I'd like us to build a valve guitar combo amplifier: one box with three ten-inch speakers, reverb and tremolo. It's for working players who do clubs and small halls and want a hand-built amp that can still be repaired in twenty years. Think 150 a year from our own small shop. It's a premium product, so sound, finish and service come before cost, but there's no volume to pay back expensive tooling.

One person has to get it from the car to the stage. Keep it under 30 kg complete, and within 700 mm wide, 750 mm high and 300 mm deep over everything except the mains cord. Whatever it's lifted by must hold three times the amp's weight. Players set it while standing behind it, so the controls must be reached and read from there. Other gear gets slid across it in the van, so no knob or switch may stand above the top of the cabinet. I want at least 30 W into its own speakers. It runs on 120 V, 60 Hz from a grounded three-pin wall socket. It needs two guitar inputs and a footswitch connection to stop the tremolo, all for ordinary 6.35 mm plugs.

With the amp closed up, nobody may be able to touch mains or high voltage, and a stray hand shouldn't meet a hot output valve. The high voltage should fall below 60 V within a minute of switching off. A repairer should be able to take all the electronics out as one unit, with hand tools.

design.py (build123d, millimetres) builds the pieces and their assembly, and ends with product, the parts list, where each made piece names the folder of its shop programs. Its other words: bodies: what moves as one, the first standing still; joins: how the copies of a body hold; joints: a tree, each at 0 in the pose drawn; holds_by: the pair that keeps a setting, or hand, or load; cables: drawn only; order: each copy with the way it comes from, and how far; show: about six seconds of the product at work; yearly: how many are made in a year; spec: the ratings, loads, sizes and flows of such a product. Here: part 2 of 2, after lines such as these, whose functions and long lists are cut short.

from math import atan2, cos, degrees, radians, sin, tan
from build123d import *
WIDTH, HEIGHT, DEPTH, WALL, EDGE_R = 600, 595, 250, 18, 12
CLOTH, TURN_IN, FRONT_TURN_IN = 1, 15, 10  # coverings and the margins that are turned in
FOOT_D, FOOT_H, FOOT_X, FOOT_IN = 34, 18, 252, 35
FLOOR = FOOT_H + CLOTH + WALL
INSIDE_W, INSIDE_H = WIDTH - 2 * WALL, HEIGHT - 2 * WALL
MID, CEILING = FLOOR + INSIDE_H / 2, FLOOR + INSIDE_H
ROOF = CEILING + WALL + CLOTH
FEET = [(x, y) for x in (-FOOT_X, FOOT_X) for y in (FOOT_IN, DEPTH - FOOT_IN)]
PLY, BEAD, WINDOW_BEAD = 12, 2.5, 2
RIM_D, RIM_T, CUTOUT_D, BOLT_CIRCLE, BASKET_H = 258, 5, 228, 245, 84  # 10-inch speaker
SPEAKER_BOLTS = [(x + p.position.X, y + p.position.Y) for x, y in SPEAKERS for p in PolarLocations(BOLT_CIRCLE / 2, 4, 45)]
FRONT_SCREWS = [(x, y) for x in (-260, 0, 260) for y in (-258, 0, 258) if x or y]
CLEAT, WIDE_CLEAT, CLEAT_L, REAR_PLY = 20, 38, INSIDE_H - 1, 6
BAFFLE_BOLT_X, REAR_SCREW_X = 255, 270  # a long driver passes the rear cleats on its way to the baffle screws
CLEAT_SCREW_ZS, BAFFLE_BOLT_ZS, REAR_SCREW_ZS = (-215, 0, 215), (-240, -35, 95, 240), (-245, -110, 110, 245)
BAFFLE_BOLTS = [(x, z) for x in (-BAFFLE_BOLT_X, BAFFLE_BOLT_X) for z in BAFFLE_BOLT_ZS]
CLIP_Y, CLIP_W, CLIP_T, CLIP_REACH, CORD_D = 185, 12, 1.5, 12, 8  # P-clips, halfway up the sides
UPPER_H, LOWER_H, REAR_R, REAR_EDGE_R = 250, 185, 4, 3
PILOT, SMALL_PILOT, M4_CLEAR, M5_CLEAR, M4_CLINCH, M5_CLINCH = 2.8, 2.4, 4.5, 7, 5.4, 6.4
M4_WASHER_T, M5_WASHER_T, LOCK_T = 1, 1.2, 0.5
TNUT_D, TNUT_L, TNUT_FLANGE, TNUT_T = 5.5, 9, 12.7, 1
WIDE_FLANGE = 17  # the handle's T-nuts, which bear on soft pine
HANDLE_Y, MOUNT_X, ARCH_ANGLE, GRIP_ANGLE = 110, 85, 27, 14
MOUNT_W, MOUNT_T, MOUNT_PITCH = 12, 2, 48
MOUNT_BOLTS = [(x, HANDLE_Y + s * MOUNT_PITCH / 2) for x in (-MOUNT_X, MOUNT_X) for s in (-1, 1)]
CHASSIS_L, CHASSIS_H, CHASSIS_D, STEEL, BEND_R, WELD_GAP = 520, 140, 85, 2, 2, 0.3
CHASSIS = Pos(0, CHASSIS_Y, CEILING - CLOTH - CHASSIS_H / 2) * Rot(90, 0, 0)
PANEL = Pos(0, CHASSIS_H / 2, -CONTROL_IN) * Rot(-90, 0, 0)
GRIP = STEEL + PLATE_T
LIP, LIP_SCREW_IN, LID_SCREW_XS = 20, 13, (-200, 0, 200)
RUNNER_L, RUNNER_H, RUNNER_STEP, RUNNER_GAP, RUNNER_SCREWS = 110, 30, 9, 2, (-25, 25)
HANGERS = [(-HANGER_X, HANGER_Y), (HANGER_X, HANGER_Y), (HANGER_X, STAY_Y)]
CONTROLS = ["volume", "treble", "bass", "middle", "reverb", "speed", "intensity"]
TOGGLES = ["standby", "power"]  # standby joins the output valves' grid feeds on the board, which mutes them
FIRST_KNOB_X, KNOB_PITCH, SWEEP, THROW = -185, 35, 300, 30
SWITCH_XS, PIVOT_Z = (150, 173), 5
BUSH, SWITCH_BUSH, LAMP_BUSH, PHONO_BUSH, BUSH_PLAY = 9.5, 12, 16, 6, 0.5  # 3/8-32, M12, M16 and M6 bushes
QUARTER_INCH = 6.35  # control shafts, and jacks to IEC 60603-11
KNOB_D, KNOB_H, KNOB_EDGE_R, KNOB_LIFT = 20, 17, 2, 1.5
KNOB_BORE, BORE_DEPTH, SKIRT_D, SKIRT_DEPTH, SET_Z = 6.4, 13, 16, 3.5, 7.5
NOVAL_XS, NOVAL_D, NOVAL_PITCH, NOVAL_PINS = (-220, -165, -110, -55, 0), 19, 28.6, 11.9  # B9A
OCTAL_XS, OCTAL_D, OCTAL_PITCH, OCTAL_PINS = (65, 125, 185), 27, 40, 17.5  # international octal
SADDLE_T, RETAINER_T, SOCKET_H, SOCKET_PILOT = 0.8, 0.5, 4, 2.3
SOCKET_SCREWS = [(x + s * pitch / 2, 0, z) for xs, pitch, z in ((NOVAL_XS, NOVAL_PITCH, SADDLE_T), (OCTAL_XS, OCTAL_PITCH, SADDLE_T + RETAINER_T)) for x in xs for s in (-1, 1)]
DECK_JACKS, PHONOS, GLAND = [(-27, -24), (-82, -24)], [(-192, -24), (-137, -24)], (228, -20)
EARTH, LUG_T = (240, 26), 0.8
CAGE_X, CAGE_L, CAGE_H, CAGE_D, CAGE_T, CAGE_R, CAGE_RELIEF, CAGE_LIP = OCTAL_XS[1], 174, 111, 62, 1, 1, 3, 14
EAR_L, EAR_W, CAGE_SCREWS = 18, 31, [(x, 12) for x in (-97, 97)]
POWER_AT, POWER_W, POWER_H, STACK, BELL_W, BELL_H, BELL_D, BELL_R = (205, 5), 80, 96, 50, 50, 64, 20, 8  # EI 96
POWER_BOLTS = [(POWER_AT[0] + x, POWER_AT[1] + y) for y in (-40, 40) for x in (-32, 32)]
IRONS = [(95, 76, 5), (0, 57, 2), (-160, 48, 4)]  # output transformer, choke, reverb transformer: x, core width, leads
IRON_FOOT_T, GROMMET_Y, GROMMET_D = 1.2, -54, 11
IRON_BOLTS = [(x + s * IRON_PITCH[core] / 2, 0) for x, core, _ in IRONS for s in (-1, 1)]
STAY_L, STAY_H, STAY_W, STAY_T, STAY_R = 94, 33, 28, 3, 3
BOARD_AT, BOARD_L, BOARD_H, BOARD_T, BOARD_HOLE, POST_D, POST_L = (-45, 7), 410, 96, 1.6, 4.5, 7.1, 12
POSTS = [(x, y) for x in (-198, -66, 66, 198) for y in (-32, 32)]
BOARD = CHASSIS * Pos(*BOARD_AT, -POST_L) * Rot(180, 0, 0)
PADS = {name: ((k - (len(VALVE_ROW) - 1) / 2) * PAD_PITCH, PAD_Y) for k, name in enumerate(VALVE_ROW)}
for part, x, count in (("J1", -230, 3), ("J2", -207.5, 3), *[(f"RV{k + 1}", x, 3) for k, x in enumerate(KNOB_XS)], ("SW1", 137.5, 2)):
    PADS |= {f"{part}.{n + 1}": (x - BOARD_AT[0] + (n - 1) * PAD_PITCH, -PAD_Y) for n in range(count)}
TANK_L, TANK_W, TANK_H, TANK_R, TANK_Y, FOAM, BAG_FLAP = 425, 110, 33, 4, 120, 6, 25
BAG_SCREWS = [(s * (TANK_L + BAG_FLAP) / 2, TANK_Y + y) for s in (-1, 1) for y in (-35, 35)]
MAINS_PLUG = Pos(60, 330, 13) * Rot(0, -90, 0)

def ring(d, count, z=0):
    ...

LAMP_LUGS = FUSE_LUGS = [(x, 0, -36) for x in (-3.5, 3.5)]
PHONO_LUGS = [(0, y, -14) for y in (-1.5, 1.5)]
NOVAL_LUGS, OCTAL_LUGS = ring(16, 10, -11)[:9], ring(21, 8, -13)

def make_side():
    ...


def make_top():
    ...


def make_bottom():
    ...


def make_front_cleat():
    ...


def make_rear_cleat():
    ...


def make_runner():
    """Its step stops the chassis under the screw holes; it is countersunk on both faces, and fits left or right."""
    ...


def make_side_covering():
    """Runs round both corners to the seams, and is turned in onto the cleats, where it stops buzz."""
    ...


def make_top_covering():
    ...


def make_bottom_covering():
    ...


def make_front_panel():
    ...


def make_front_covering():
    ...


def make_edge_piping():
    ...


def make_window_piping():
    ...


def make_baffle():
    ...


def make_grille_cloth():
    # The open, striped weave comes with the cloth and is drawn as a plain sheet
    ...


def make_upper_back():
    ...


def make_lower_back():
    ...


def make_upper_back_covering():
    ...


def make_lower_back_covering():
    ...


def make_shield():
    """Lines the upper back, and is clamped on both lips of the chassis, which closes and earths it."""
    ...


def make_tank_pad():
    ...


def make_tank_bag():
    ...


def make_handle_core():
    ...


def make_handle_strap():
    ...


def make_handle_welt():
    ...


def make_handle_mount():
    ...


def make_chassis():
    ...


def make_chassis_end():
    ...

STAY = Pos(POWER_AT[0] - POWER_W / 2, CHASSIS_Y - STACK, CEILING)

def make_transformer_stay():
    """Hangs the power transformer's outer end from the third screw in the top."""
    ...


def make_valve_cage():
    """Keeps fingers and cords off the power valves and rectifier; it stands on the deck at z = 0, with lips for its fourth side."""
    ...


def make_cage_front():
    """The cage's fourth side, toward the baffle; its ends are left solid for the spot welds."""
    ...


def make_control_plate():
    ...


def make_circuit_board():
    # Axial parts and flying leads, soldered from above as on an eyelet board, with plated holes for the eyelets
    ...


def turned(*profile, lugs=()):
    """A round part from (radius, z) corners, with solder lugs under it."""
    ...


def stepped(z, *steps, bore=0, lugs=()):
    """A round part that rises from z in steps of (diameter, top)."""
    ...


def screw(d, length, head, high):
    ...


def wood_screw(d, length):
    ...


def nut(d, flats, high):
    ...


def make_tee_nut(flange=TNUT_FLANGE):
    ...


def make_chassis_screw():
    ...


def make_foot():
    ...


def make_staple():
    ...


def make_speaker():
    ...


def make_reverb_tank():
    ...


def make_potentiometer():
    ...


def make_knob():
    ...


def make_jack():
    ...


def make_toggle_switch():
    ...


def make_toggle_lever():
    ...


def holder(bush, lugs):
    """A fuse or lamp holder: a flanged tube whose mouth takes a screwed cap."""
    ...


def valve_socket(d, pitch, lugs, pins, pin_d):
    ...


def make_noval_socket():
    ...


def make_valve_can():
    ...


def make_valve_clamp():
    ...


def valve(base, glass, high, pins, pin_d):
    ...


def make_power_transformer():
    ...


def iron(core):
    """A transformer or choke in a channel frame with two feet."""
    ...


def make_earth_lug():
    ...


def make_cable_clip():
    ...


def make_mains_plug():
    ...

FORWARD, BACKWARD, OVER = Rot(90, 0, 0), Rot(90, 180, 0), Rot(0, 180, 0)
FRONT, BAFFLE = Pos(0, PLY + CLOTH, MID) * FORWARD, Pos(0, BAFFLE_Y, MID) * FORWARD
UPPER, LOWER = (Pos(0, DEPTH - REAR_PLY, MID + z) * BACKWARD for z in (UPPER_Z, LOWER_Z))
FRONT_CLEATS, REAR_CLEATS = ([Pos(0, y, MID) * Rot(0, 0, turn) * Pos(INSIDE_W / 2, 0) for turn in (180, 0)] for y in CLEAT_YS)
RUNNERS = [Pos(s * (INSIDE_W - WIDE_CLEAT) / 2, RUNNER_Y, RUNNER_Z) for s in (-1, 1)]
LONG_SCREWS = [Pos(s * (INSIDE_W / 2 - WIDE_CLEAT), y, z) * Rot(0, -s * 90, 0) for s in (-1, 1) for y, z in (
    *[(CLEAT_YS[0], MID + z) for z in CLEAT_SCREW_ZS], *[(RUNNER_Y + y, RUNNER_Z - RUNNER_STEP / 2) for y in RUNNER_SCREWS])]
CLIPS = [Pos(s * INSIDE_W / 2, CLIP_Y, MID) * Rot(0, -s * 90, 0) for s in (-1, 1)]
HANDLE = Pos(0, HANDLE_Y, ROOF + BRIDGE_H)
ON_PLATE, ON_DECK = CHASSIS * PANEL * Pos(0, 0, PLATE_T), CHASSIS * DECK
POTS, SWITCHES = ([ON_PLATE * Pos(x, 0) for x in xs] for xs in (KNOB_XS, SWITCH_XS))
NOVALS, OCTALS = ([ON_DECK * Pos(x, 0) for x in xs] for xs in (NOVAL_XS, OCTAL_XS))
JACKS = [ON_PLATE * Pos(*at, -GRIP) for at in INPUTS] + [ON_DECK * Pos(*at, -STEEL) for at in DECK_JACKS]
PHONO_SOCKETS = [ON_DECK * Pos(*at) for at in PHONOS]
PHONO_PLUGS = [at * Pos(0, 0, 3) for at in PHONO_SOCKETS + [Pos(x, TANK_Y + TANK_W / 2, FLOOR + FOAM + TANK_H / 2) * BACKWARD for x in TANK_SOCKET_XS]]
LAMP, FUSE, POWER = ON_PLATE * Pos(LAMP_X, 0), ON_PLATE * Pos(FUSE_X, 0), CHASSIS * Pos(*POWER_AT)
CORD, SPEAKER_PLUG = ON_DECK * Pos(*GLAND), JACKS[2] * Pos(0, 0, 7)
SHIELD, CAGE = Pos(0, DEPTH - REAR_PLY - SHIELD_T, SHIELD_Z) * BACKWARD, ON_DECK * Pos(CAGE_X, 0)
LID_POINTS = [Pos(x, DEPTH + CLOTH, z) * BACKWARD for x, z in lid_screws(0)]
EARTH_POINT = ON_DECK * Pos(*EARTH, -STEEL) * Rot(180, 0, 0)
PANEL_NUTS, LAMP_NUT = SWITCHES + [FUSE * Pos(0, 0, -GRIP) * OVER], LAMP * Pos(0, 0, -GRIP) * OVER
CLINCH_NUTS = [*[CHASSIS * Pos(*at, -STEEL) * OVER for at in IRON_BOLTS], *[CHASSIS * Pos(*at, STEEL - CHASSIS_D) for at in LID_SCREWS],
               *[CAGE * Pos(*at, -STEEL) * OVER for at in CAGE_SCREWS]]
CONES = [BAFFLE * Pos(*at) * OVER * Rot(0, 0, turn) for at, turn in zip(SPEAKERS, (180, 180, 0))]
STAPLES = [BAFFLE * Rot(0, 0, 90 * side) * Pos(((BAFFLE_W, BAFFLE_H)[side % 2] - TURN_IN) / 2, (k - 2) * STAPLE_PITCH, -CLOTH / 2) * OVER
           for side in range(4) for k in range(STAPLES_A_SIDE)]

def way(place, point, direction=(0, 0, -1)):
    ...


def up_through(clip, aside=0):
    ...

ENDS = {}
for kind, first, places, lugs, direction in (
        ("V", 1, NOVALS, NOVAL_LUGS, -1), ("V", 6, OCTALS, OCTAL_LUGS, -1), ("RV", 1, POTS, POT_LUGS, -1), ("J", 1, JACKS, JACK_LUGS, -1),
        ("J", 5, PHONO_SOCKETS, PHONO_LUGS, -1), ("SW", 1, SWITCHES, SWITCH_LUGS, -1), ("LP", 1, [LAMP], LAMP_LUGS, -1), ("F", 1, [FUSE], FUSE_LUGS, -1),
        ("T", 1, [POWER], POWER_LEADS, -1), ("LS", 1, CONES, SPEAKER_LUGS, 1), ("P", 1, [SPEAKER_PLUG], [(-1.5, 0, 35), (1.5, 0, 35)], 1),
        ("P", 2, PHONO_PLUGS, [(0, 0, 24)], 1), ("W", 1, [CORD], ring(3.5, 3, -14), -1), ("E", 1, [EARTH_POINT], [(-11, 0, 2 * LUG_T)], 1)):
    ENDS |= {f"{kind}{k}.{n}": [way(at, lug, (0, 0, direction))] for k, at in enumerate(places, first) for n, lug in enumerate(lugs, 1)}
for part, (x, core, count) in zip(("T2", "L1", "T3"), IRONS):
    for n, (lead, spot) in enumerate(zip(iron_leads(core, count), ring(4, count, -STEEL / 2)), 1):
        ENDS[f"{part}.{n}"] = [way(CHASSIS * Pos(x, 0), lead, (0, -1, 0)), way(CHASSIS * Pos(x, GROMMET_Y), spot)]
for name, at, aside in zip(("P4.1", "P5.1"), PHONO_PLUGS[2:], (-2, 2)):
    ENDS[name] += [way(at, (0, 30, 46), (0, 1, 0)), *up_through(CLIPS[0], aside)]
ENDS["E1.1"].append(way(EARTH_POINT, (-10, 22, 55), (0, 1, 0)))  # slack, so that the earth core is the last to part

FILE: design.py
ENDS |= {"pad" + name: [way(BOARD, (*at, BOARD_T), (0, 0, 1))] for name, at in PADS.items()}

WIRING = [
    (2.4, "black", "W1.1-F1.2 F1.1-SW2.1 SW2.2-T1.1"),  # live: fuse, power switch, primary
    (2.4, "white", "W1.2-T1.2"),  # neutral
    (2.4, "green", "W1.3-E1.1"),  # earth to its own stud on the chassis
    (1.8, "red", "T1.3-V8.4 T1.5-V8.6"),  # high voltage to the rectifier's plates
    (1.8, "yellow", "T1.7-V8.2 T1.8-V8.8"),  # its 5 V heater
    (1.8, "brown", "T1.9-LP1.1 T1.9-V7.2 V7.2-V6.2 V6.2-V5.5 V5.5-V5.4 V5.4-V4.5 V4.5-V4.4 V4.4-V3.5 V3.5-V3.4 V3.4-V2.5 V2.5-V2.4 V2.4-V1.5 V1.5-V1.4"),
    (1.8, "grey", "T1.10-LP1.2 T1.10-V7.7 V7.7-V6.7 V6.7-V5.9 V5.9-V4.9 V4.9-V3.9 V3.9-V2.9 V2.9-V1.9"),  # 6.3 V heaters and pilot lamp
    (1.8, "blue", "T2.1-V6.3 T2.3-V7.3 T2.4-J3.1 T2.5-J3.2 T3.3-J5.1 T3.4-J5.2"),  # output transformer (lead 4 in phase with 1) and reverb transformer
    (1.8, "black", "J3.3-J3.2"),  # shorts the output while the speakers are unplugged
    (1.8, "black", "J5.2-J6.2"),  # earths the reverb transformer's secondary, with its socket and the screen of its lead
    (1.5, "yellow", " ".join(f"{name}-pad{name}" for name in PADS)),  # flying leads to the board
    (2.4, "white", "P1.1-LS1.1 LS1.1-LS2.1 LS2.1-LS3.1"),  # three speakers in parallel, 2.67 ohm
    (2.4, "black", "P1.2-LS1.2 LS1.2-LS2.2 LS2.2-LS3.2"),
    (4, "black", "P2.1-P4.1 P3.1-P5.1"),  # screened leads to the tank and back
]


def cable(d, colour, start, end):
    return {"d": d, "finish": f"{colour} plastic", "through": [["frame", list(p), list(v)] for p, v in start] + [["frame", list(p), list(-v)] for p, v in end[::-1]]}


def placed(piece, places):
    return [place * piece for place in places]


if __name__ == "__main__":
    assembly = Compound(children=[
        Pos(0, 0, FLOOR) * OVER * make_bottom(),  # Bottom-1
        *placed(make_side(), [Pos(s * INSIDE_W / 2, 0, MID) * Rot(0, s * 90, 0) for s in (-1, 1)]),  # Side
        Pos(0, 0, CEILING) * make_top(),  # Top-1
        *placed(make_front_cleat(), FRONT_CLEATS),  # Front cleat
        *placed(make_rear_cleat(), REAR_CLEATS),  # Rear cleat
        *placed(make_runner(), RUNNERS),  # Runner
        *placed(wood_screw(4, 32), [at * Pos(-CLEAT, 0, z) * Rot(0, -90, 0) for at in REAR_CLEATS for z in CLEAT_SCREW_ZS]),  # Cleat screw
        *placed(wood_screw(4, 50), LONG_SCREWS),  # Long cleat screw
        *placed(make_cable_clip(), CLIPS),  # Cable clip
        *placed(screw(4.2, 16, 8, 3.5), [at * Pos(0, 0, 2 * CLIP_T) for at in CLIPS]),  # Clip screw
        *placed(make_side_covering(), [Pos(0, 0, MID) * OVER, Pos(0, 0, MID)]),  # Side covering
        Pos(0, 0, CEILING) * make_top_covering(),  # Top covering-1
        Pos(0, 0, FLOOR) * OVER * make_bottom_covering(),  # Bottom covering-1
        *placed(make_foot(), [Pos(*at, FOOT_H) * OVER for at in FEET]),  # Foot
        *placed(screw(4.2, 25, 8, 3.5), [Pos(*at, FOOT_H - 9) * OVER for at in FEET]),  # Foot screw
        HANDLE * make_handle_core(),  # Handle core-1
        HANDLE * make_handle_welt(),  # Handle welt-1
        HANDLE * make_handle_strap(),  # Handle strap-1
        *placed(make_handle_mount(), [Pos(x, HANDLE_Y, ROOF) for x in (-MOUNT_X, MOUNT_X)]),  # Handle mount
        *placed(screw(4, 20, 7.6, 2.2), [Pos(*at, ROOF + MOUNT_T) for at in MOUNT_BOLTS]),  # Handle screw, thread lock
        FRONT * make_front_panel(),  # Front panel-1
        FRONT * make_front_covering(),  # Front covering-1
        FRONT * make_edge_piping(),  # Edge piping-1
        FRONT * make_window_piping(),  # Window piping-1
        BAFFLE * make_baffle(),  # Baffle-1
        BAFFLE * make_grille_cloth(),  # Grille cloth-1
        *placed(make_staple(), STAPLES),  # Staple
        *placed(make_tee_nut(), [BAFFLE * Pos(*at, PLY) for at in SPEAKER_BOLTS]),  # Tee nut
        *placed(make_tee_nut(WIDE_FLANGE), [Pos(*at, CEILING) * OVER for at in MOUNT_BOLTS]),  # Wide tee nut
        *placed(wood_screw(3.5, 28), [BAFFLE * Pos(*at) * OVER for at in FRONT_SCREWS]),  # Front screw
        *placed(screw(4.2, 38, 8, 3.5), [BAFFLE * Pos(*at, -CLEAT - 2 * CLOTH) * OVER for at in BAFFLE_BOLTS]),  # Baffle screw
        *placed(make_speaker(), CONES),  # Speaker
        *placed(screw(4, 16, 8, 3.1), [BAFFLE * Pos(*at, -RIM_T) * OVER for at in SPEAKER_BOLTS]),  # Speaker screw, thread lock
        UPPER * make_upper_back(),  # Upper back-1
        UPPER * make_upper_back_covering(),  # Upper back covering-1
        SHIELD * make_shield(),  # Shield-1
        LOWER * make_lower_back(),  # Lower back-1
        LOWER * make_lower_back_covering(),  # Lower back covering-1
        *placed(screw(4.2, 25, 8, 3.5), [Pos(s * REAR_SCREW_X, DEPTH + CLOTH, MID + z) * BACKWARD for z in REAR_SCREW_ZS for s in (-1, 1)]),  # Back screw
        *placed(stepped(0, (12, M4_WASHER_T), bore=4.3), LID_POINTS),  # Lid washer

        *placed(screw(4, 16, 8, 3.1), [at * Pos(0, 0, M4_WASHER_T) for at in LID_POINTS]),  # Lid screw, thread lock
        Pos(0, TANK_Y, FLOOR) * make_tank_pad(),  # Tank pad-1
        Pos(0, TANK_Y, FLOOR + FOAM) * make_reverb_tank(),  # Reverb tank-1
        Pos(0, TANK_Y, FLOOR) * make_tank_bag(),  # Tank bag-1
        *placed(screw(4.2, 16, 8, 3.5), [Pos(*at, FLOOR + CLOTH) for at in BAG_SCREWS]),  # Bag screw
        CHASSIS * make_chassis(),  # Chassis-1
        *placed(make_chassis_end(), [CHASSIS * Pos(s * CHASSIS_L / 2, 0, (WELD_GAP - CHASSIS_D) / 2) * Rot(0, -s * 90, 0) for s in (-1, 1)]),  # Chassis end
        STAY * make_transformer_stay(),  # Transformer stay-1
        CHASSIS * PANEL * make_control_plate(),  # Control plate-1
        *placed(stepped(0, (15, M5_WASHER_T), bore=5.3), [Pos(*at, ROOF) for at in HANGERS]),  # Chassis washer
        *placed(make_chassis_screw(), [Pos(*at, ROOF + M5_WASHER_T) for at in HANGERS]),  # Chassis screw, thread lock
        *placed(stepped(-0.9, (M5_CLINCH, 0), (8.7, 2), bore=5), [Pos(*at, CEILING - under) * OVER for at, under in zip(HANGERS, (CLOTH + STEEL, CLOTH + STEEL, STAY_T))]),  # Chassis nut
        *placed(stepped(-0.9, (M4_CLINCH, 0), (7.9, 2), bore=4), CLINCH_NUTS),  # Clinch nut
        POWER * make_power_transformer(),  # Power transformer-1
        *placed(screw(4, 65, 7, 4), [CHASSIS * Pos(*at, STACK + stay) for at, stay in zip(POWER_BOLTS, (0, 0, STAY_T, STAY_T))]),  # Stack screw
        *placed(nut(4, 7, 5), [CHASSIS * Pos(*at, -STEEL) * OVER for at in POWER_BOLTS]),  # Stack nut
        CHASSIS * Pos(IRONS[0][0], 0) * iron(IRONS[0][1]),  # Output transformer-1
        CHASSIS * Pos(IRONS[1][0], 0) * iron(IRONS[1][1]),  # Choke-1
        CHASSIS * Pos(IRONS[2][0], 0) * iron(IRONS[2][1]),  # Reverb transformer-1
        *placed(screw(4, 6, 8, 3.1), [CHASSIS * Pos(*at, IRON_FOOT_T) for at in IRON_BOLTS]),  # Frame screw, thread lock
        *placed(stepped(-STEEL - 1.5, (12.4, -STEEL), (GROMMET_D, 0), (15, 2), bore=8), [CHASSIS * Pos(x, GROMMET_Y) for x, _, _ in IRONS]),  # Grommet

        BOARD * make_circuit_board(),  # Circuit board-1
        *placed(stepped(0, (POST_D, POST_L), bore=4), [BOARD * Pos(*at, -POST_L) for at in POSTS]),  # Standoff
        *placed(screw(4, 6, 8, 3.1), [BOARD * Pos(*at, BOARD_T) for at in POSTS]),  # Board screw, thread lock
        *placed(make_noval_socket(), NOVALS),  # Noval socket
        *placed(valve_socket(OCTAL_D, OCTAL_PITCH, OCTAL_LUGS, ring(OCTAL_PINS, 8), 2.4), OCTALS),  # Octal socket
        *placed(make_valve_clamp(), [at * Pos(0, 0, SADDLE_T) for at in OCTALS]),  # Base clamp
        *placed(screw(2.9, 6.5, 5.5, 2.4), [ON_DECK * Pos(*at) for at in SOCKET_SCREWS]),  # Saddle screw
        *placed(valve(21, 21, 50, ring(NOVAL_PINS, 10)[:9], 1), [NOVALS[k] * Pos(0, 0, SOCKET_H) for k in (0, 2, 3)]),  # Preamp tube
        *placed(valve(21, 21, 50, ring(NOVAL_PINS, 10)[:9], 1), [NOVALS[k] * Pos(0, 0, SOCKET_H) for k in (1, 4)]),  # Driver tube
        *placed(valve(32, 38, 95, ring(OCTAL_PINS, 8), 2.4), [at * Pos(0, 0, SOCKET_H) for at in OCTALS[:2]]),  # Power tube
        OCTALS[2] * Pos(0, 0, SOCKET_H) * valve(32, 30, 72, ring(OCTAL_PINS, 8), 2.4),  # Rectifier tube-1
        *placed(make_valve_can(), NOVALS),  # Shield can
        CAGE * make_valve_cage(),  # Valve cage-1
        CAGE * Pos(0, CAGE_D / 2, CAGE_H / 2) * Rot(-90, 0, 0) * make_cage_front(),  # Cage front-1
        *placed(screw(4, 6, 8, 3.1), [CAGE * Pos(*at, CAGE_T) for at in CAGE_SCREWS]),  # Cage screw, thread lock
        *placed(make_potentiometer(), POTS),  # Potentiometer
        *placed(stepped(-8, (QUARTER_INCH, 13)), POTS),  # Pot shaft
        *placed(make_knob(), [at * Pos(0, 0, KNOB_LIFT) for at in POTS]),  # Knob
        *placed(stepped(-6, (4, 0)), [at * Pos(0, QUARTER_INCH / 2 + 6, KNOB_LIFT + SET_Z) * BACKWARD for at in POTS]),  # Set screw, thread lock
        *placed(make_jack(), JACKS[:2]),  # Jack
        *placed(make_jack(), JACKS[2:]),  # Insulated jack
        *placed(nut(BUSH, 12.7, 2.4), POTS + [at * Pos(0, 0, grip) for at, grip in zip(JACKS, (GRIP, GRIP, STEEL, STEEL))]),  # Bush nut, thread lock
        *placed(make_toggle_switch(), SWITCHES),  # Toggle switch
        *placed(make_toggle_lever(), [at * Pos(0, 0, PIVOT_Z) * Rot(-THROW / 2, 0, 0) for at in SWITCHES]),  # Toggle lever
        *placed(stepped(0, (16, LOCK_T), bore=SWITCH_BUSH + 0.2), PANEL_NUTS),  # Panel washer
        *placed(nut(SWITCH_BUSH, 15, 2.5), [at * Pos(0, 0, LOCK_T) for at in PANEL_NUTS]),  # Panel nut
        FUSE * holder(SWITCH_BUSH, FUSE_LUGS),  # Fuse holder-1
        FUSE * stepped(-24, (5.1, -4)),  # Fuse-1
        FUSE * stepped(-4, (SWITCH_BUSH - 3, 2), (14, 8)),  # Fuse cap-1
        LAMP * holder(LAMP_BUSH, LAMP_LUGS),  # Lamp holder-1
        LAMP * turned((0, -24), (4.55, -24), (4.55, 0), (3, 3), (0, 4)),  # Pilot bulb-1
        LAMP * turned((5, -4), (6.5, -4), (6.5, 2), (9, 2), (9, 4), (5, 7.5), (0, 8.5), (0, 4.2), (5, 4.2)),  # Pilot jewel-1
        LAMP_NUT * stepped(0, (21, LOCK_T), bore=LAMP_BUSH + 0.2),  # Lamp washer-1
        *placed(nut(LAMP_BUSH, 20, 3), [LAMP_NUT * Pos(0, 0, LOCK_T), CORD * Pos(0, 0, -STEEL) * OVER]),  # Lock nut
        CORD * stepped(-8, (LAMP_BUSH, 0), (21, 3.5), (15, 5.5), (21, 20), (16, 25), bore=8),  # Cord gland-1
        MAINS_PLUG * make_mains_plug(),  # Mains plug-1
        EARTH_POINT * Pos(0, 0, -STEEL) * stepped(0, (4, 10)),  # Earth stud-1
        EARTH_POINT * stepped(0, (8, LUG_T), bore=4.3),  # Earth washer-1
        EARTH_POINT * Pos(0, 0, LUG_T) * make_earth_lug(),  # Earth lug-1
        EARTH_POINT * Pos(0, 0, 2 * LUG_T) * nut(4, 7, 5),  # Earth nut-1
        *placed(stepped(-8, (PHONO_BUSH, 0), (11, 2), (8.3, 10), lugs=PHONO_LUGS), PHONO_SOCKETS),  # Phono socket
        *placed(nut(PHONO_BUSH, 9, 2), [at * Pos(0, 0, -STEEL) * OVER for at in PHONO_SOCKETS]),  # Phono nut
        *placed(turned((4.15, 0), (5.5, 0), (5.5, 16), (3, 24), (0, 24), (0, 7), (4.15, 7)), PHONO_PLUGS),  # Phono plug
        SPEAKER_PLUG * stepped(-30, (QUARTER_INCH, 0), (13, 35)),  # Speaker plug-1
    ])


def copies(name, last, first=1):
    return [f"{name}-{k}" for k in range(first, last + 1)]


def put(names, side, travel=40):
    return {"put": [names] if isinstance(names, str) else names, "from": side, "travel": travel}


def put_inside(names, rise):
    """Into the chassis between its lips, then through the panel or deck."""
    return {"put": names, "path": [[0, 0, rise], [0, CHASSIS_D, 0]]}


def group(name, first, *steps):
    return {"group": name, "steps": [{"put": [first]}, *steps]}


def bought(what, material, finish, grams, *threads):
    """Threads are (male, diameter, pitch, from z, to z)."""
    return {"bought": what, "material": material, "finish": finish, "grams": grams,
            "threads": [{"male": male, "d": d, "pitch": pitch, "from": [0, 0, a], "to": [0, 0, b]} for male, d, pitch, a, b in threads]}


LEFT, RIGHT, FORE, REAR, UNDER, ABOVE = [-1, 0, 0], [1, 0, 0], [0, -1, 0], [0, 1, 0], [0, 0, -1], [0, 0, 1]
MADE = [
    ("pine", "pine", ["Bottom", "Side", "Top", "Front cleat", "Rear cleat", "Runner"]),
    ("plywood", "plywood", ["Front panel", "Upper back", "Lower back"]),
    ("plywood", "black paint", ["Baffle"]),
    ("fabric", "#1a1715 leather", ["Side covering", "Top covering", "Bottom covering", "Upper back covering", "Lower back covering", "Tank bag"]),
    ("fabric", "#43191b leather", ["Front covering"]),
    ("fabric", "#9a7a34 fabric", ["Grille cloth"]),
    ("foam", "dark grey foam", ["Tank pad"]),
    ("mild steel S235", "zinc steel", ["Chassis", "Chassis end", "Transformer stay"]),
    ("stainless steel 304", "stainless steel", ["Control plate"]),
    ("aluminium 5052-H32", "aluminium", ["Shield"]),
    ("galvanised steel DX51D", "zinc steel", ["Valve cage", "Cage front"]),
    ("FR4", "black", ["Circuit board"]),
]
POT = "24 mm potentiometer, 300 deg, 6.35 shaft; values as on the board"  # one piece for all values and tapers
TOGGLE = "toggle switch SPST 250 V 6 A, M12 bush with a flat, lever 10 mm out of the bush"
STRAP = "steel-cored leather amplifier handle with two footman loops"
SOCKETS = copies("Noval socket", 5) + copies("Octal socket", 3)
TUBES = ["Preamp tube-1", "Driver tube-1", "Preamp tube-2", "Preamp tube-3", "Driver tube-2", "Power tube-1", "Power tube-2", "Rectifier tube-1"]

product = {
    "name": "Guitar combo amplifier with three 10-inch speakers",
    "yearly": 150,
    "pieces": {
        **{name: {"folder": name.lower().replace(" ", "_"), "material": material, "finish": finish} for material, finish, names in MADE for name in names},
        **{name: {"bought": what} for name, what in {
            "Cleat screw": "WOOD 4x32", "Long cleat screw": "WOOD 4x50", "Front screw": "WOOD 3.5x28", "Foot screw": "TAPPING 4.2x25", "Back screw": "TAPPING 4.2x25",
            "Bag screw": "TAPPING 4.2x16", "Clip screw": "TAPPING 4.2x16", "Saddle screw": "TAPPING 2.9x6.5", "Baffle screw": "TAPPING 4.2x38",
            "Handle screw, thread lock": "ISO7380 M4x20", "Speaker screw, thread lock": "ISO7045 M4x16", "Lid screw, thread lock": "ISO7045 M4x16",
            "Frame screw, thread lock": "ISO7045 M4x6", "Board screw, thread lock": "ISO7045 M4x6", "Cage screw, thread lock": "ISO7045 M4x6",
            "Stack screw": "ISO4762 M4x65", "Set screw, thread lock": "ISO4026 M4x6",
            "Chassis nut": "CLINCH M5", "Clinch nut": "CLINCH M4", "Standoff": "STANDOFF M4x12", "Earth stud": "STUD M4x10", "Earth nut": "ISO10511 M4",
            "Stack nut": "ISO10511 M4", "Cord gland": "GLAND M16"}.items()},
        "Chassis screw, thread lock": bought("truss head screw M5x30", "steel", "nickel", 6, (True, 5, 0.8, 0, -30)),
        "Chassis washer": bought("wide washer DIN 9021 5.3", "steel", "nickel", 1.5),
        "Lid washer": bought("wide washer DIN 9021 4.3", "steel", "nickel", 0.8),
        "Panel washer": bought("toothed lock washer for an M12 bush", "spring steel", "nickel", 0.3),
        "Lamp washer": bought("toothed lock washer for an M16 bush", "spring steel", "nickel", 0.5),
        "Tee nut": bought("pronged T-nut M4x9, flange 12.7", "steel", "blackened steel", 2, (False, 4, 0.7, TNUT_T, TNUT_T - TNUT_L)),
        "Wide tee nut": bought("pronged T-nut M4x9, flange 17", "steel", "blackened steel", 3, (False, 4, 0.7, TNUT_T, TNUT_T - TNUT_L)),
        "Cable clip": bought("nylon P-clip for 8 mm cable", "PA6", "black plastic", 1.5),
        "Handle core": bought(STRAP, "spring steel", "blackened steel", 60),
        "Handle strap": bought(STRAP, "leather", "#161413 leather", 24),
        "Handle welt": bought(STRAP, "leather", "#161413 leather", 6),
        "Handle mount": bought(STRAP, "steel", "nickel", 15),
        "Knob": {**bought("knurled dome knob 20 x 17 for a 6.35 shaft, tapped M4", "brass", "chrome", 35),
                 "threads": [{"male": False, "d": 4, "pitch": 0.7, "from": [0, KNOB_D / 2, SET_Z], "to": [0, KNOB_BORE / 2 - 0.5, SET_Z]}]},
        "Bush nut, thread lock": bought("panel nut 3/8-32", "brass", "nickel", 1, (False, BUSH, 0.794, 0, 2.4)),
        "Panel nut": bought("panel nut M12x0.75", "brass", "nickel", 2, (False, SWITCH_BUSH, 0.75, 0, 2.5)),
        "Lock nut": bought("lock nut M16x1.5", "brass", "nickel", 4, (False, LAMP_BUSH, 1.5, 0, 3)),
        "Phono nut": bought("panel nut M6x0.75", "brass", "nickel", 0.7, (False, PHONO_BUSH, 0.75, 0, 2)),
        "Staple": bought("upholstery staple 10 x 10", "steel", "zinc steel", 0.2),
        "Foot": bought("rubber cabinet foot 34 x 18 with steel washer", "rubber", "black rubber", 18),
        "Edge piping": bought("soft gold piping, 2.5 bead with flange, cut from the roll", "TPE", "#c2a263 plastic", 35),
        "Window piping": bought("soft gold piping, 2 bead with flange, cut from the roll", "TPE", "#b8964e plastic", 15),
        "Speaker": bought("10-inch alnico guitar loudspeaker 8 ohm 20 W", "steel", "dark grey paint", 1450),
        "Reverb tank": bought("spring reverb unit, 425 long, 8 ohm in (insulated), 2250 ohm out (sleeve on the pan)", "steel", "zinc steel", 850),
        "Power transformer": bought("mains transformer 120 V 170 VA with thermal fuse: 330-0-330 V 0.2 A with 50 V tap, 3.15-0-3.15 V 4 A, 5 V 2 A", "steel", "black paint", 3600),
        "Output transformer": bought("push-pull output transformer 40 W, 4 kohm to 2.67 ohm, leads in one 2.5 kV sleeve 7 x 60", "steel", "black paint", 1700),
        "Choke": bought("filter choke 4 H 90 mA, leads in one 2.5 kV sleeve 7 x 60", "steel", "black paint", 480),
        "Reverb transformer": bought("reverb driver transformer, 25 kohm to 8 ohm, leads in one 2.5 kV sleeve 7 x 60", "steel", "black paint", 240),
        "Grommet": bought("rubber grommet, bore 8, for a hole of 11", "rubber", "black rubber", 1),
        "Noval socket": bought("B9A tube socket with skirt and spring contacts", "ceramic", "nickel", 11),
        "Octal socket": bought("octal tube socket with spring contacts", "ceramic", "white plastic", 18),
        "Base clamp": bought("toothed spring clip for an octal tube base", "spring steel", "nickel", 4),
        "Shield can": bought("snap-on B9A shield can", "aluminium", "aluminium", 7),
        "Preamp tube": bought("vacuum tube 12AX7, heater 6.3 V 0.3 A", "glass", "clear", 11),
        "Driver tube": bought("vacuum tube 12AT7, heater 6.3 V 0.3 A", "glass", "clear", 11),
        "Power tube": bought("vacuum tube 6L6GC, matched, heater 6.3 V 0.9 A", "glass", "clear", 60),
        "Rectifier tube": bought("vacuum tube GZ34, heater 5 V 1.9 A", "glass", "clear", 42),
        "Potentiometer": bought(POT, "steel", "zinc steel", 18, (True, BUSH, 0.794, -GRIP, 3.5)),
        "Pot shaft": bought(POT, "brass", "brass", 5),
        "Toggle switch": bought(TOGGLE, "bakelite", "nickel", 20, (True, SWITCH_BUSH, 0.75, -GRIP, 7)),
        "Toggle lever": bought(TOGGLE, "brass", "nickel", 2),
        "Jack": bought("6.35 mm jack socket with tip spring and break contact", "brass", "nickel", 12, (True, BUSH, 0.794, 0, 7)),
        # Only the input jacks touch the chassis, so that no current circles through it and the signal ground
        "Insulated jack": bought("6.35 mm jack socket with nylon bush, tip spring and break contact", "PA6", "black plastic", 8, (True, BUSH, 0.794, 0, 7)),
        "Speaker plug": bought("6.35 mm jack plug", "brass", "nickel", 20),
        "Phono socket": bought("insulated phono socket, nylon M6 bush", "PA6", "nickel", 4, (True, PHONO_BUSH, 0.75, 0, -8)),
        "Phono plug": bought("phono plug with sprung sleeve", "brass", "black plastic", 5),
        "Fuse holder": bought("panel fuse holder 5 x 20, 250 V, for a D-hole", "bakelite", "black plastic", 7, (True, SWITCH_BUSH, 0.75, 0, -12), (False, SWITCH_BUSH - 3, 1, 2, -5)),
        "Fuse": bought("slow fuse 5 x 20, 2 A 250 V", "glass", "clear", 1),
        "Fuse cap": bought("screw cap of the fuse holder", "bakelite", "black plastic", 2, (True, SWITCH_BUSH - 3, 1, 2, -4)),
        "Lamp holder": bought("BA9s pilot lamp holder, for a D-hole", "brass", "nickel", 14, (True, LAMP_BUSH, 1.5, 0, -12), (False, LAMP_BUSH - 3, 1, 2, -5)),
        "Pilot bulb": bought("bayonet bulb BA9s 6.3 V 1 W", "glass", "clear", 2),  # pushed and turned into its holder; drawn without pins
        "Pilot jewel": bought("red screw-in jewel lens", "glass", "clear red", 4, (True, LAMP_BUSH - 3, 1, 2, -4)),
        "Earth washer": bought("serrated lock washer DIN 6798 A 4.3", "spring steel", "zinc steel", 0.1),
        "Earth lug": bought("ring terminal M4", "brass", "tin", 0.5),
        "Mains plug": bought("mains plug NEMA 5-15P 125 V, moulded on a three-core cord", "PVC", "black plastic", 40),
    },
    "bodies": {"frame": ["Bottom-1"],
               **{name: [f"Knob-{k}", f"Pot shaft-{k}", f"Set screw, thread lock-{k}"] for k, name in enumerate(CONTROLS, 1)},
               **{name: [f"Toggle lever-{k}"] for k, name in enumerate(TOGGLES, 1)}},
    "joins": [
        *[[f"Side-{k}", other, "glue"] for k in (1, 2) for other in ("Bottom-1", "Top-1", f"Front cleat-{k}", f"Rear cleat-{k}", f"Side covering-{k}")],
        *[[f"{name} covering-1", f"{name}-1", "glue"] for name in ("Top", "Bottom", "Upper back", "Lower back")],
        *[["Front covering-1", other, "glue"] for other in ("Front panel-1", "Edge piping-1", "Window piping-1")],
        ["Shield-1", "Upper back-1", "glue"],  # elastic contact adhesive
        *[[tee, wood, "press"] for tee, wood in zip(copies("Tee nut", 12) + copies("Wide tee nut", 4), 12 * ["Baffle-1"] + 4 * ["Top-1"])],  # held by prongs that aren't drawn
        *[[end, "Chassis-1", "weld"] for end in copies("Chassis end", 2)],  # TIG from outside; the filled seams are drawn as gaps
        ["Cage front-1", "Valve cage-1", "weld"],  # spot-welded to both lips
        # Clinched into the sheet
        *[[part, "Chassis-1", "press"] for part in copies("Clinch nut", 14) + copies("Chassis nut", 2) + copies("Standoff", 8) + ["Earth stud-1"]],
        ["Chassis nut-3", "Transformer stay-1", "press"],
        *[[clip, tube, "clamp"] for clip, tube in zip(copies("Base clamp", 3), TUBES[5:])],
        *[[can, socket, "snap"] for can, socket in zip(copies("Shield can", 5), SOCKETS)],
        # Valves and plugs sit in sprung contacts, and pull out by hand
        *[[tube, socket, "press"] for tube, socket in zip(TUBES, SOCKETS)],
        *[[plug, socket, "press"] for plug, socket in zip(copies("Phono plug", 4), copies("Phono socket", 2) + 2 * ["Reverb tank-1"])],
        ["Speaker plug-1", "Insulated jack-1", "press"],
    ],
    "joints": [  # stops, friction and over-centre springs lie inside the bought units
        *[{"name": name, "type": "hinge", "on": "frame", "moves": name, "at": list(at.position), "axis": UNDER, "range": [-SWEEP / 2, SWEEP / 2],
           "holds_by": [f"Potentiometer-{k}", f"Pot shaft-{k}"]} for k, (name, at) in enumerate(zip(CONTROLS, POTS), 1)],
        *[{"name": name, "type": "hinge", "on": "frame", "moves": name, "at": list(at.position + (0, 0, PIVOT_Z)), "axis": RIGHT, "range": [0, THROW],
           "holds_by": [f"Toggle switch-{k}", f"Toggle lever-{k}"]} for k, (name, at) in enumerate(zip(TOGGLES, SWITCHES), 1)],
    ],

    # The mains cord is 2.5 m long, and the heater and speaker leads are twisted pairs; all are drawn short and plain
    "cables": [cable(8, "black", [way(MAINS_PLUG, (0, 0, 0)), way(Pos(), (GLAND[0], DEPTH + 35, LOWER_H), ABOVE), way(Pos(), (GLAND[0] + 10, DEPTH - 10, FLOOR + LOWER_H + 15), FORE),
                                  *up_through(CLIPS[1])], [way(CORD, (0, 0, z), ABOVE) for z in (-14, 30)]),
               *[cable(d, colour, *(ENDS[end] for end in lead.split("-"))) for d, colour, leads in WIRING for lead in leads.split()]],
    # Cloths and piping are wrapped on by hand and pierced by their screws, but are put here as whole shapes
    # The chassis is wired, its cord fitted and its bias set before it goes in; the cord's plug is put later
    "order": [
        {"put": ["Bottom-1"]}, put("Side-1", LEFT), put("Side-2", RIGHT), put("Top-1", ABOVE),
        put(["Front cleat-1", "Rear cleat-1", "Runner-1"], RIGHT), put(copies("Cleat screw", 3) + copies("Long cleat screw", 5), RIGHT, 60),
        put(["Front cleat-2", "Rear cleat-2", "Runner-2"], LEFT), put(copies("Cleat screw", 6, 4) + copies("Long cleat screw", 10, 6), LEFT, 60),
        put("Side covering-1", LEFT), put("Side covering-2", RIGHT), put("Top covering-1", ABOVE), put("Bottom covering-1", UNDER),
        put(copies("Foot", 4), UNDER), put(copies("Foot screw", 4), UNDER),
        put(copies("Wide tee nut", 4), UNDER), put(["Handle core-1", "Handle welt-1", "Handle strap-1"] + copies("Handle mount", 2), ABOVE),
        put(copies("Handle screw, thread lock", 4), ABOVE),
        group("face", "Front panel-1", put("Front covering-1", FORE), put("Edge piping-1", FORE), put("Window piping-1", REAR)),
        group("front", "Baffle-1", put(copies("Tee nut", 12), FORE), put("Grille cloth-1", FORE), put(copies("Staple", len(STAPLES)), REAR),
              put("@face", FORE), put(copies("Front screw", 8), REAR)),
        put("@front", FORE), put(copies("Baffle screw", 8), REAR, DEPTH), put(copies("Speaker", 3), REAR, DEPTH), put(copies("Speaker screw, thread lock", 12), REAR),
        put("Tank pad-1", ABOVE), put("Reverb tank-1", REAR, DEPTH), put("Tank bag-1", ABOVE, 45), put(copies("Bag screw", 4), ABOVE),
        group("stay", "Transformer stay-1", put("Chassis nut-3", UNDER)),
        group("cage", "Valve cage-1", put("Cage front-1", FORE)),

        group("amplifier", "Chassis-1", put("Chassis end-1", LEFT), put("Chassis end-2", RIGHT),
              put(copies("Clinch nut", 6), REAR, 90),
              *[{"put": copies("Clinch nut", last, last - 2), "path": [[0, -5, 0], [0, 0, rise], [0, 40, 0]]} for last, rise in ((9, LIP), (12, -LIP))],
              put_inside(copies("Clinch nut", 14, 13), 30), put_inside(copies("Chassis nut", 2), -30), put(copies("Standoff", 8), FORE), put("Earth stud-1", UNDER),
              *[put_inside([f"Earth {name}-1"], 30) for name in ("washer", "lug", "nut")], put(copies("Grommet", 3), FORE),
              put(SOCKETS, UNDER), put(copies("Base clamp", 3), UNDER), put(copies("Saddle screw", 16), UNDER),
              put(["Power transformer-1", "Output transformer-1", "Choke-1", "Reverb transformer-1"], FORE), put("@stay", FORE),
              put(copies("Stack screw", 4) + copies("Frame screw, thread lock", 6), FORE, 70), put(copies("Stack nut", 4), REAR, 90),
              {"put": ["Circuit board-1"], "path": [[0, 5, 0], [0, 0, -BOARD_AT[1]], [0, CHASSIS_D, 0]]},
              put(copies("Board screw, thread lock", 8), REAR, 90), put("Control plate-1", ABOVE),
              {"put": copies("Potentiometer", 7) + copies("Pot shaft", 7), "path": [[0, 0, -17], [0, 10, 0], [0, 0, -28], [0, CHASSIS_D, 0]]},
              put_inside(copies("Toggle switch", 2) + copies("Toggle lever", 2) + copies("Jack", 2), -45),
              put(copies("Panel washer", 2), ABOVE), put(copies("Bush nut, thread lock", 9) + copies("Panel nut", 2), ABOVE),
              put(["Fuse holder-1", "Lamp holder-1"], ABOVE), put_inside(["Panel washer-3", "Lamp washer-1"], -40), put_inside(["Panel nut-3", "Lock nut-1"], -40),
              put(["Fuse-1", "Pilot bulb-1"], ABOVE), put(["Fuse cap-1", "Pilot jewel-1"], ABOVE),
              put_inside(copies("Insulated jack", 2), 30), put(copies("Bush nut, thread lock", 11, 10), UNDER),
              put(copies("Phono socket", 2) + ["Cord gland-1"], UNDER), put_inside(copies("Phono nut", 2) + ["Lock nut-2"], 30),
              put(copies("Knob", 7), ABOVE), put(copies("Set screw, thread lock", 7), REAR),
              put(TUBES, UNDER), put(copies("Shield can", 5), UNDER, 60), put("@cage", UNDER, CAGE_H), put(copies("Cage screw, thread lock", 2), UNDER, CAGE_H)),
        {"put": ["@amplifier"], "path": [[0, 0, -RUNNER_GAP], [0, DEPTH, 0]]}, put(copies("Chassis washer", 3), ABOVE), put(copies("Chassis screw, thread lock", 3), ABOVE),
        put(["Speaker plug-1"] + copies("Phono plug", 2), UNDER), put(copies("Phono plug", 4, 3), REAR), put("Mains plug-1", REAR),
        put("Cable clip-1", RIGHT), put("Clip screw-1", RIGHT), put("Cable clip-2", LEFT), put("Clip screw-2", LEFT),
        group("upper", "Upper back-1", put("Upper back covering-1", REAR), put("Shield-1", FORE)), put("@upper", REAR),
        group("lower", "Lower back-1", put("Lower back covering-1", REAR)), put("@lower", REAR), put(copies("Back screw", 8), REAR),
        put(copies("Lid washer", 6), REAR), put(copies("Lid screw, thread lock", 6), REAR),
    ],
    "show": [{"move": {"power": THROW}, "seconds": 0.5}, {"light": True, "seconds": 1}, {"move": {"standby": THROW}, "seconds": 0.5},
             {"move": {"volume": -150}, "seconds": 0.8}, {"move": {"volume": 120}, "seconds": 1.2},
             {"move": {"treble": 80, "bass": -50, "middle": 40}, "seconds": 1}, {"move": {"reverb": -70, "speed": 90, "intensity": 110}, "seconds": 1}],
    "spec": {"size": [WIDTH + 2 * CLOTH, None, 653], "grams": 27000, "volts": 120, "watts": 150,
             "hot": dict(zip(TUBES, (70, 90, 70, 70, 70, 200, 200, 150))),  # at the glass
             "loads": [{"on": "Handle core-1", "newtons": 803, "way": ABOVE}]},  # three times the weight
}
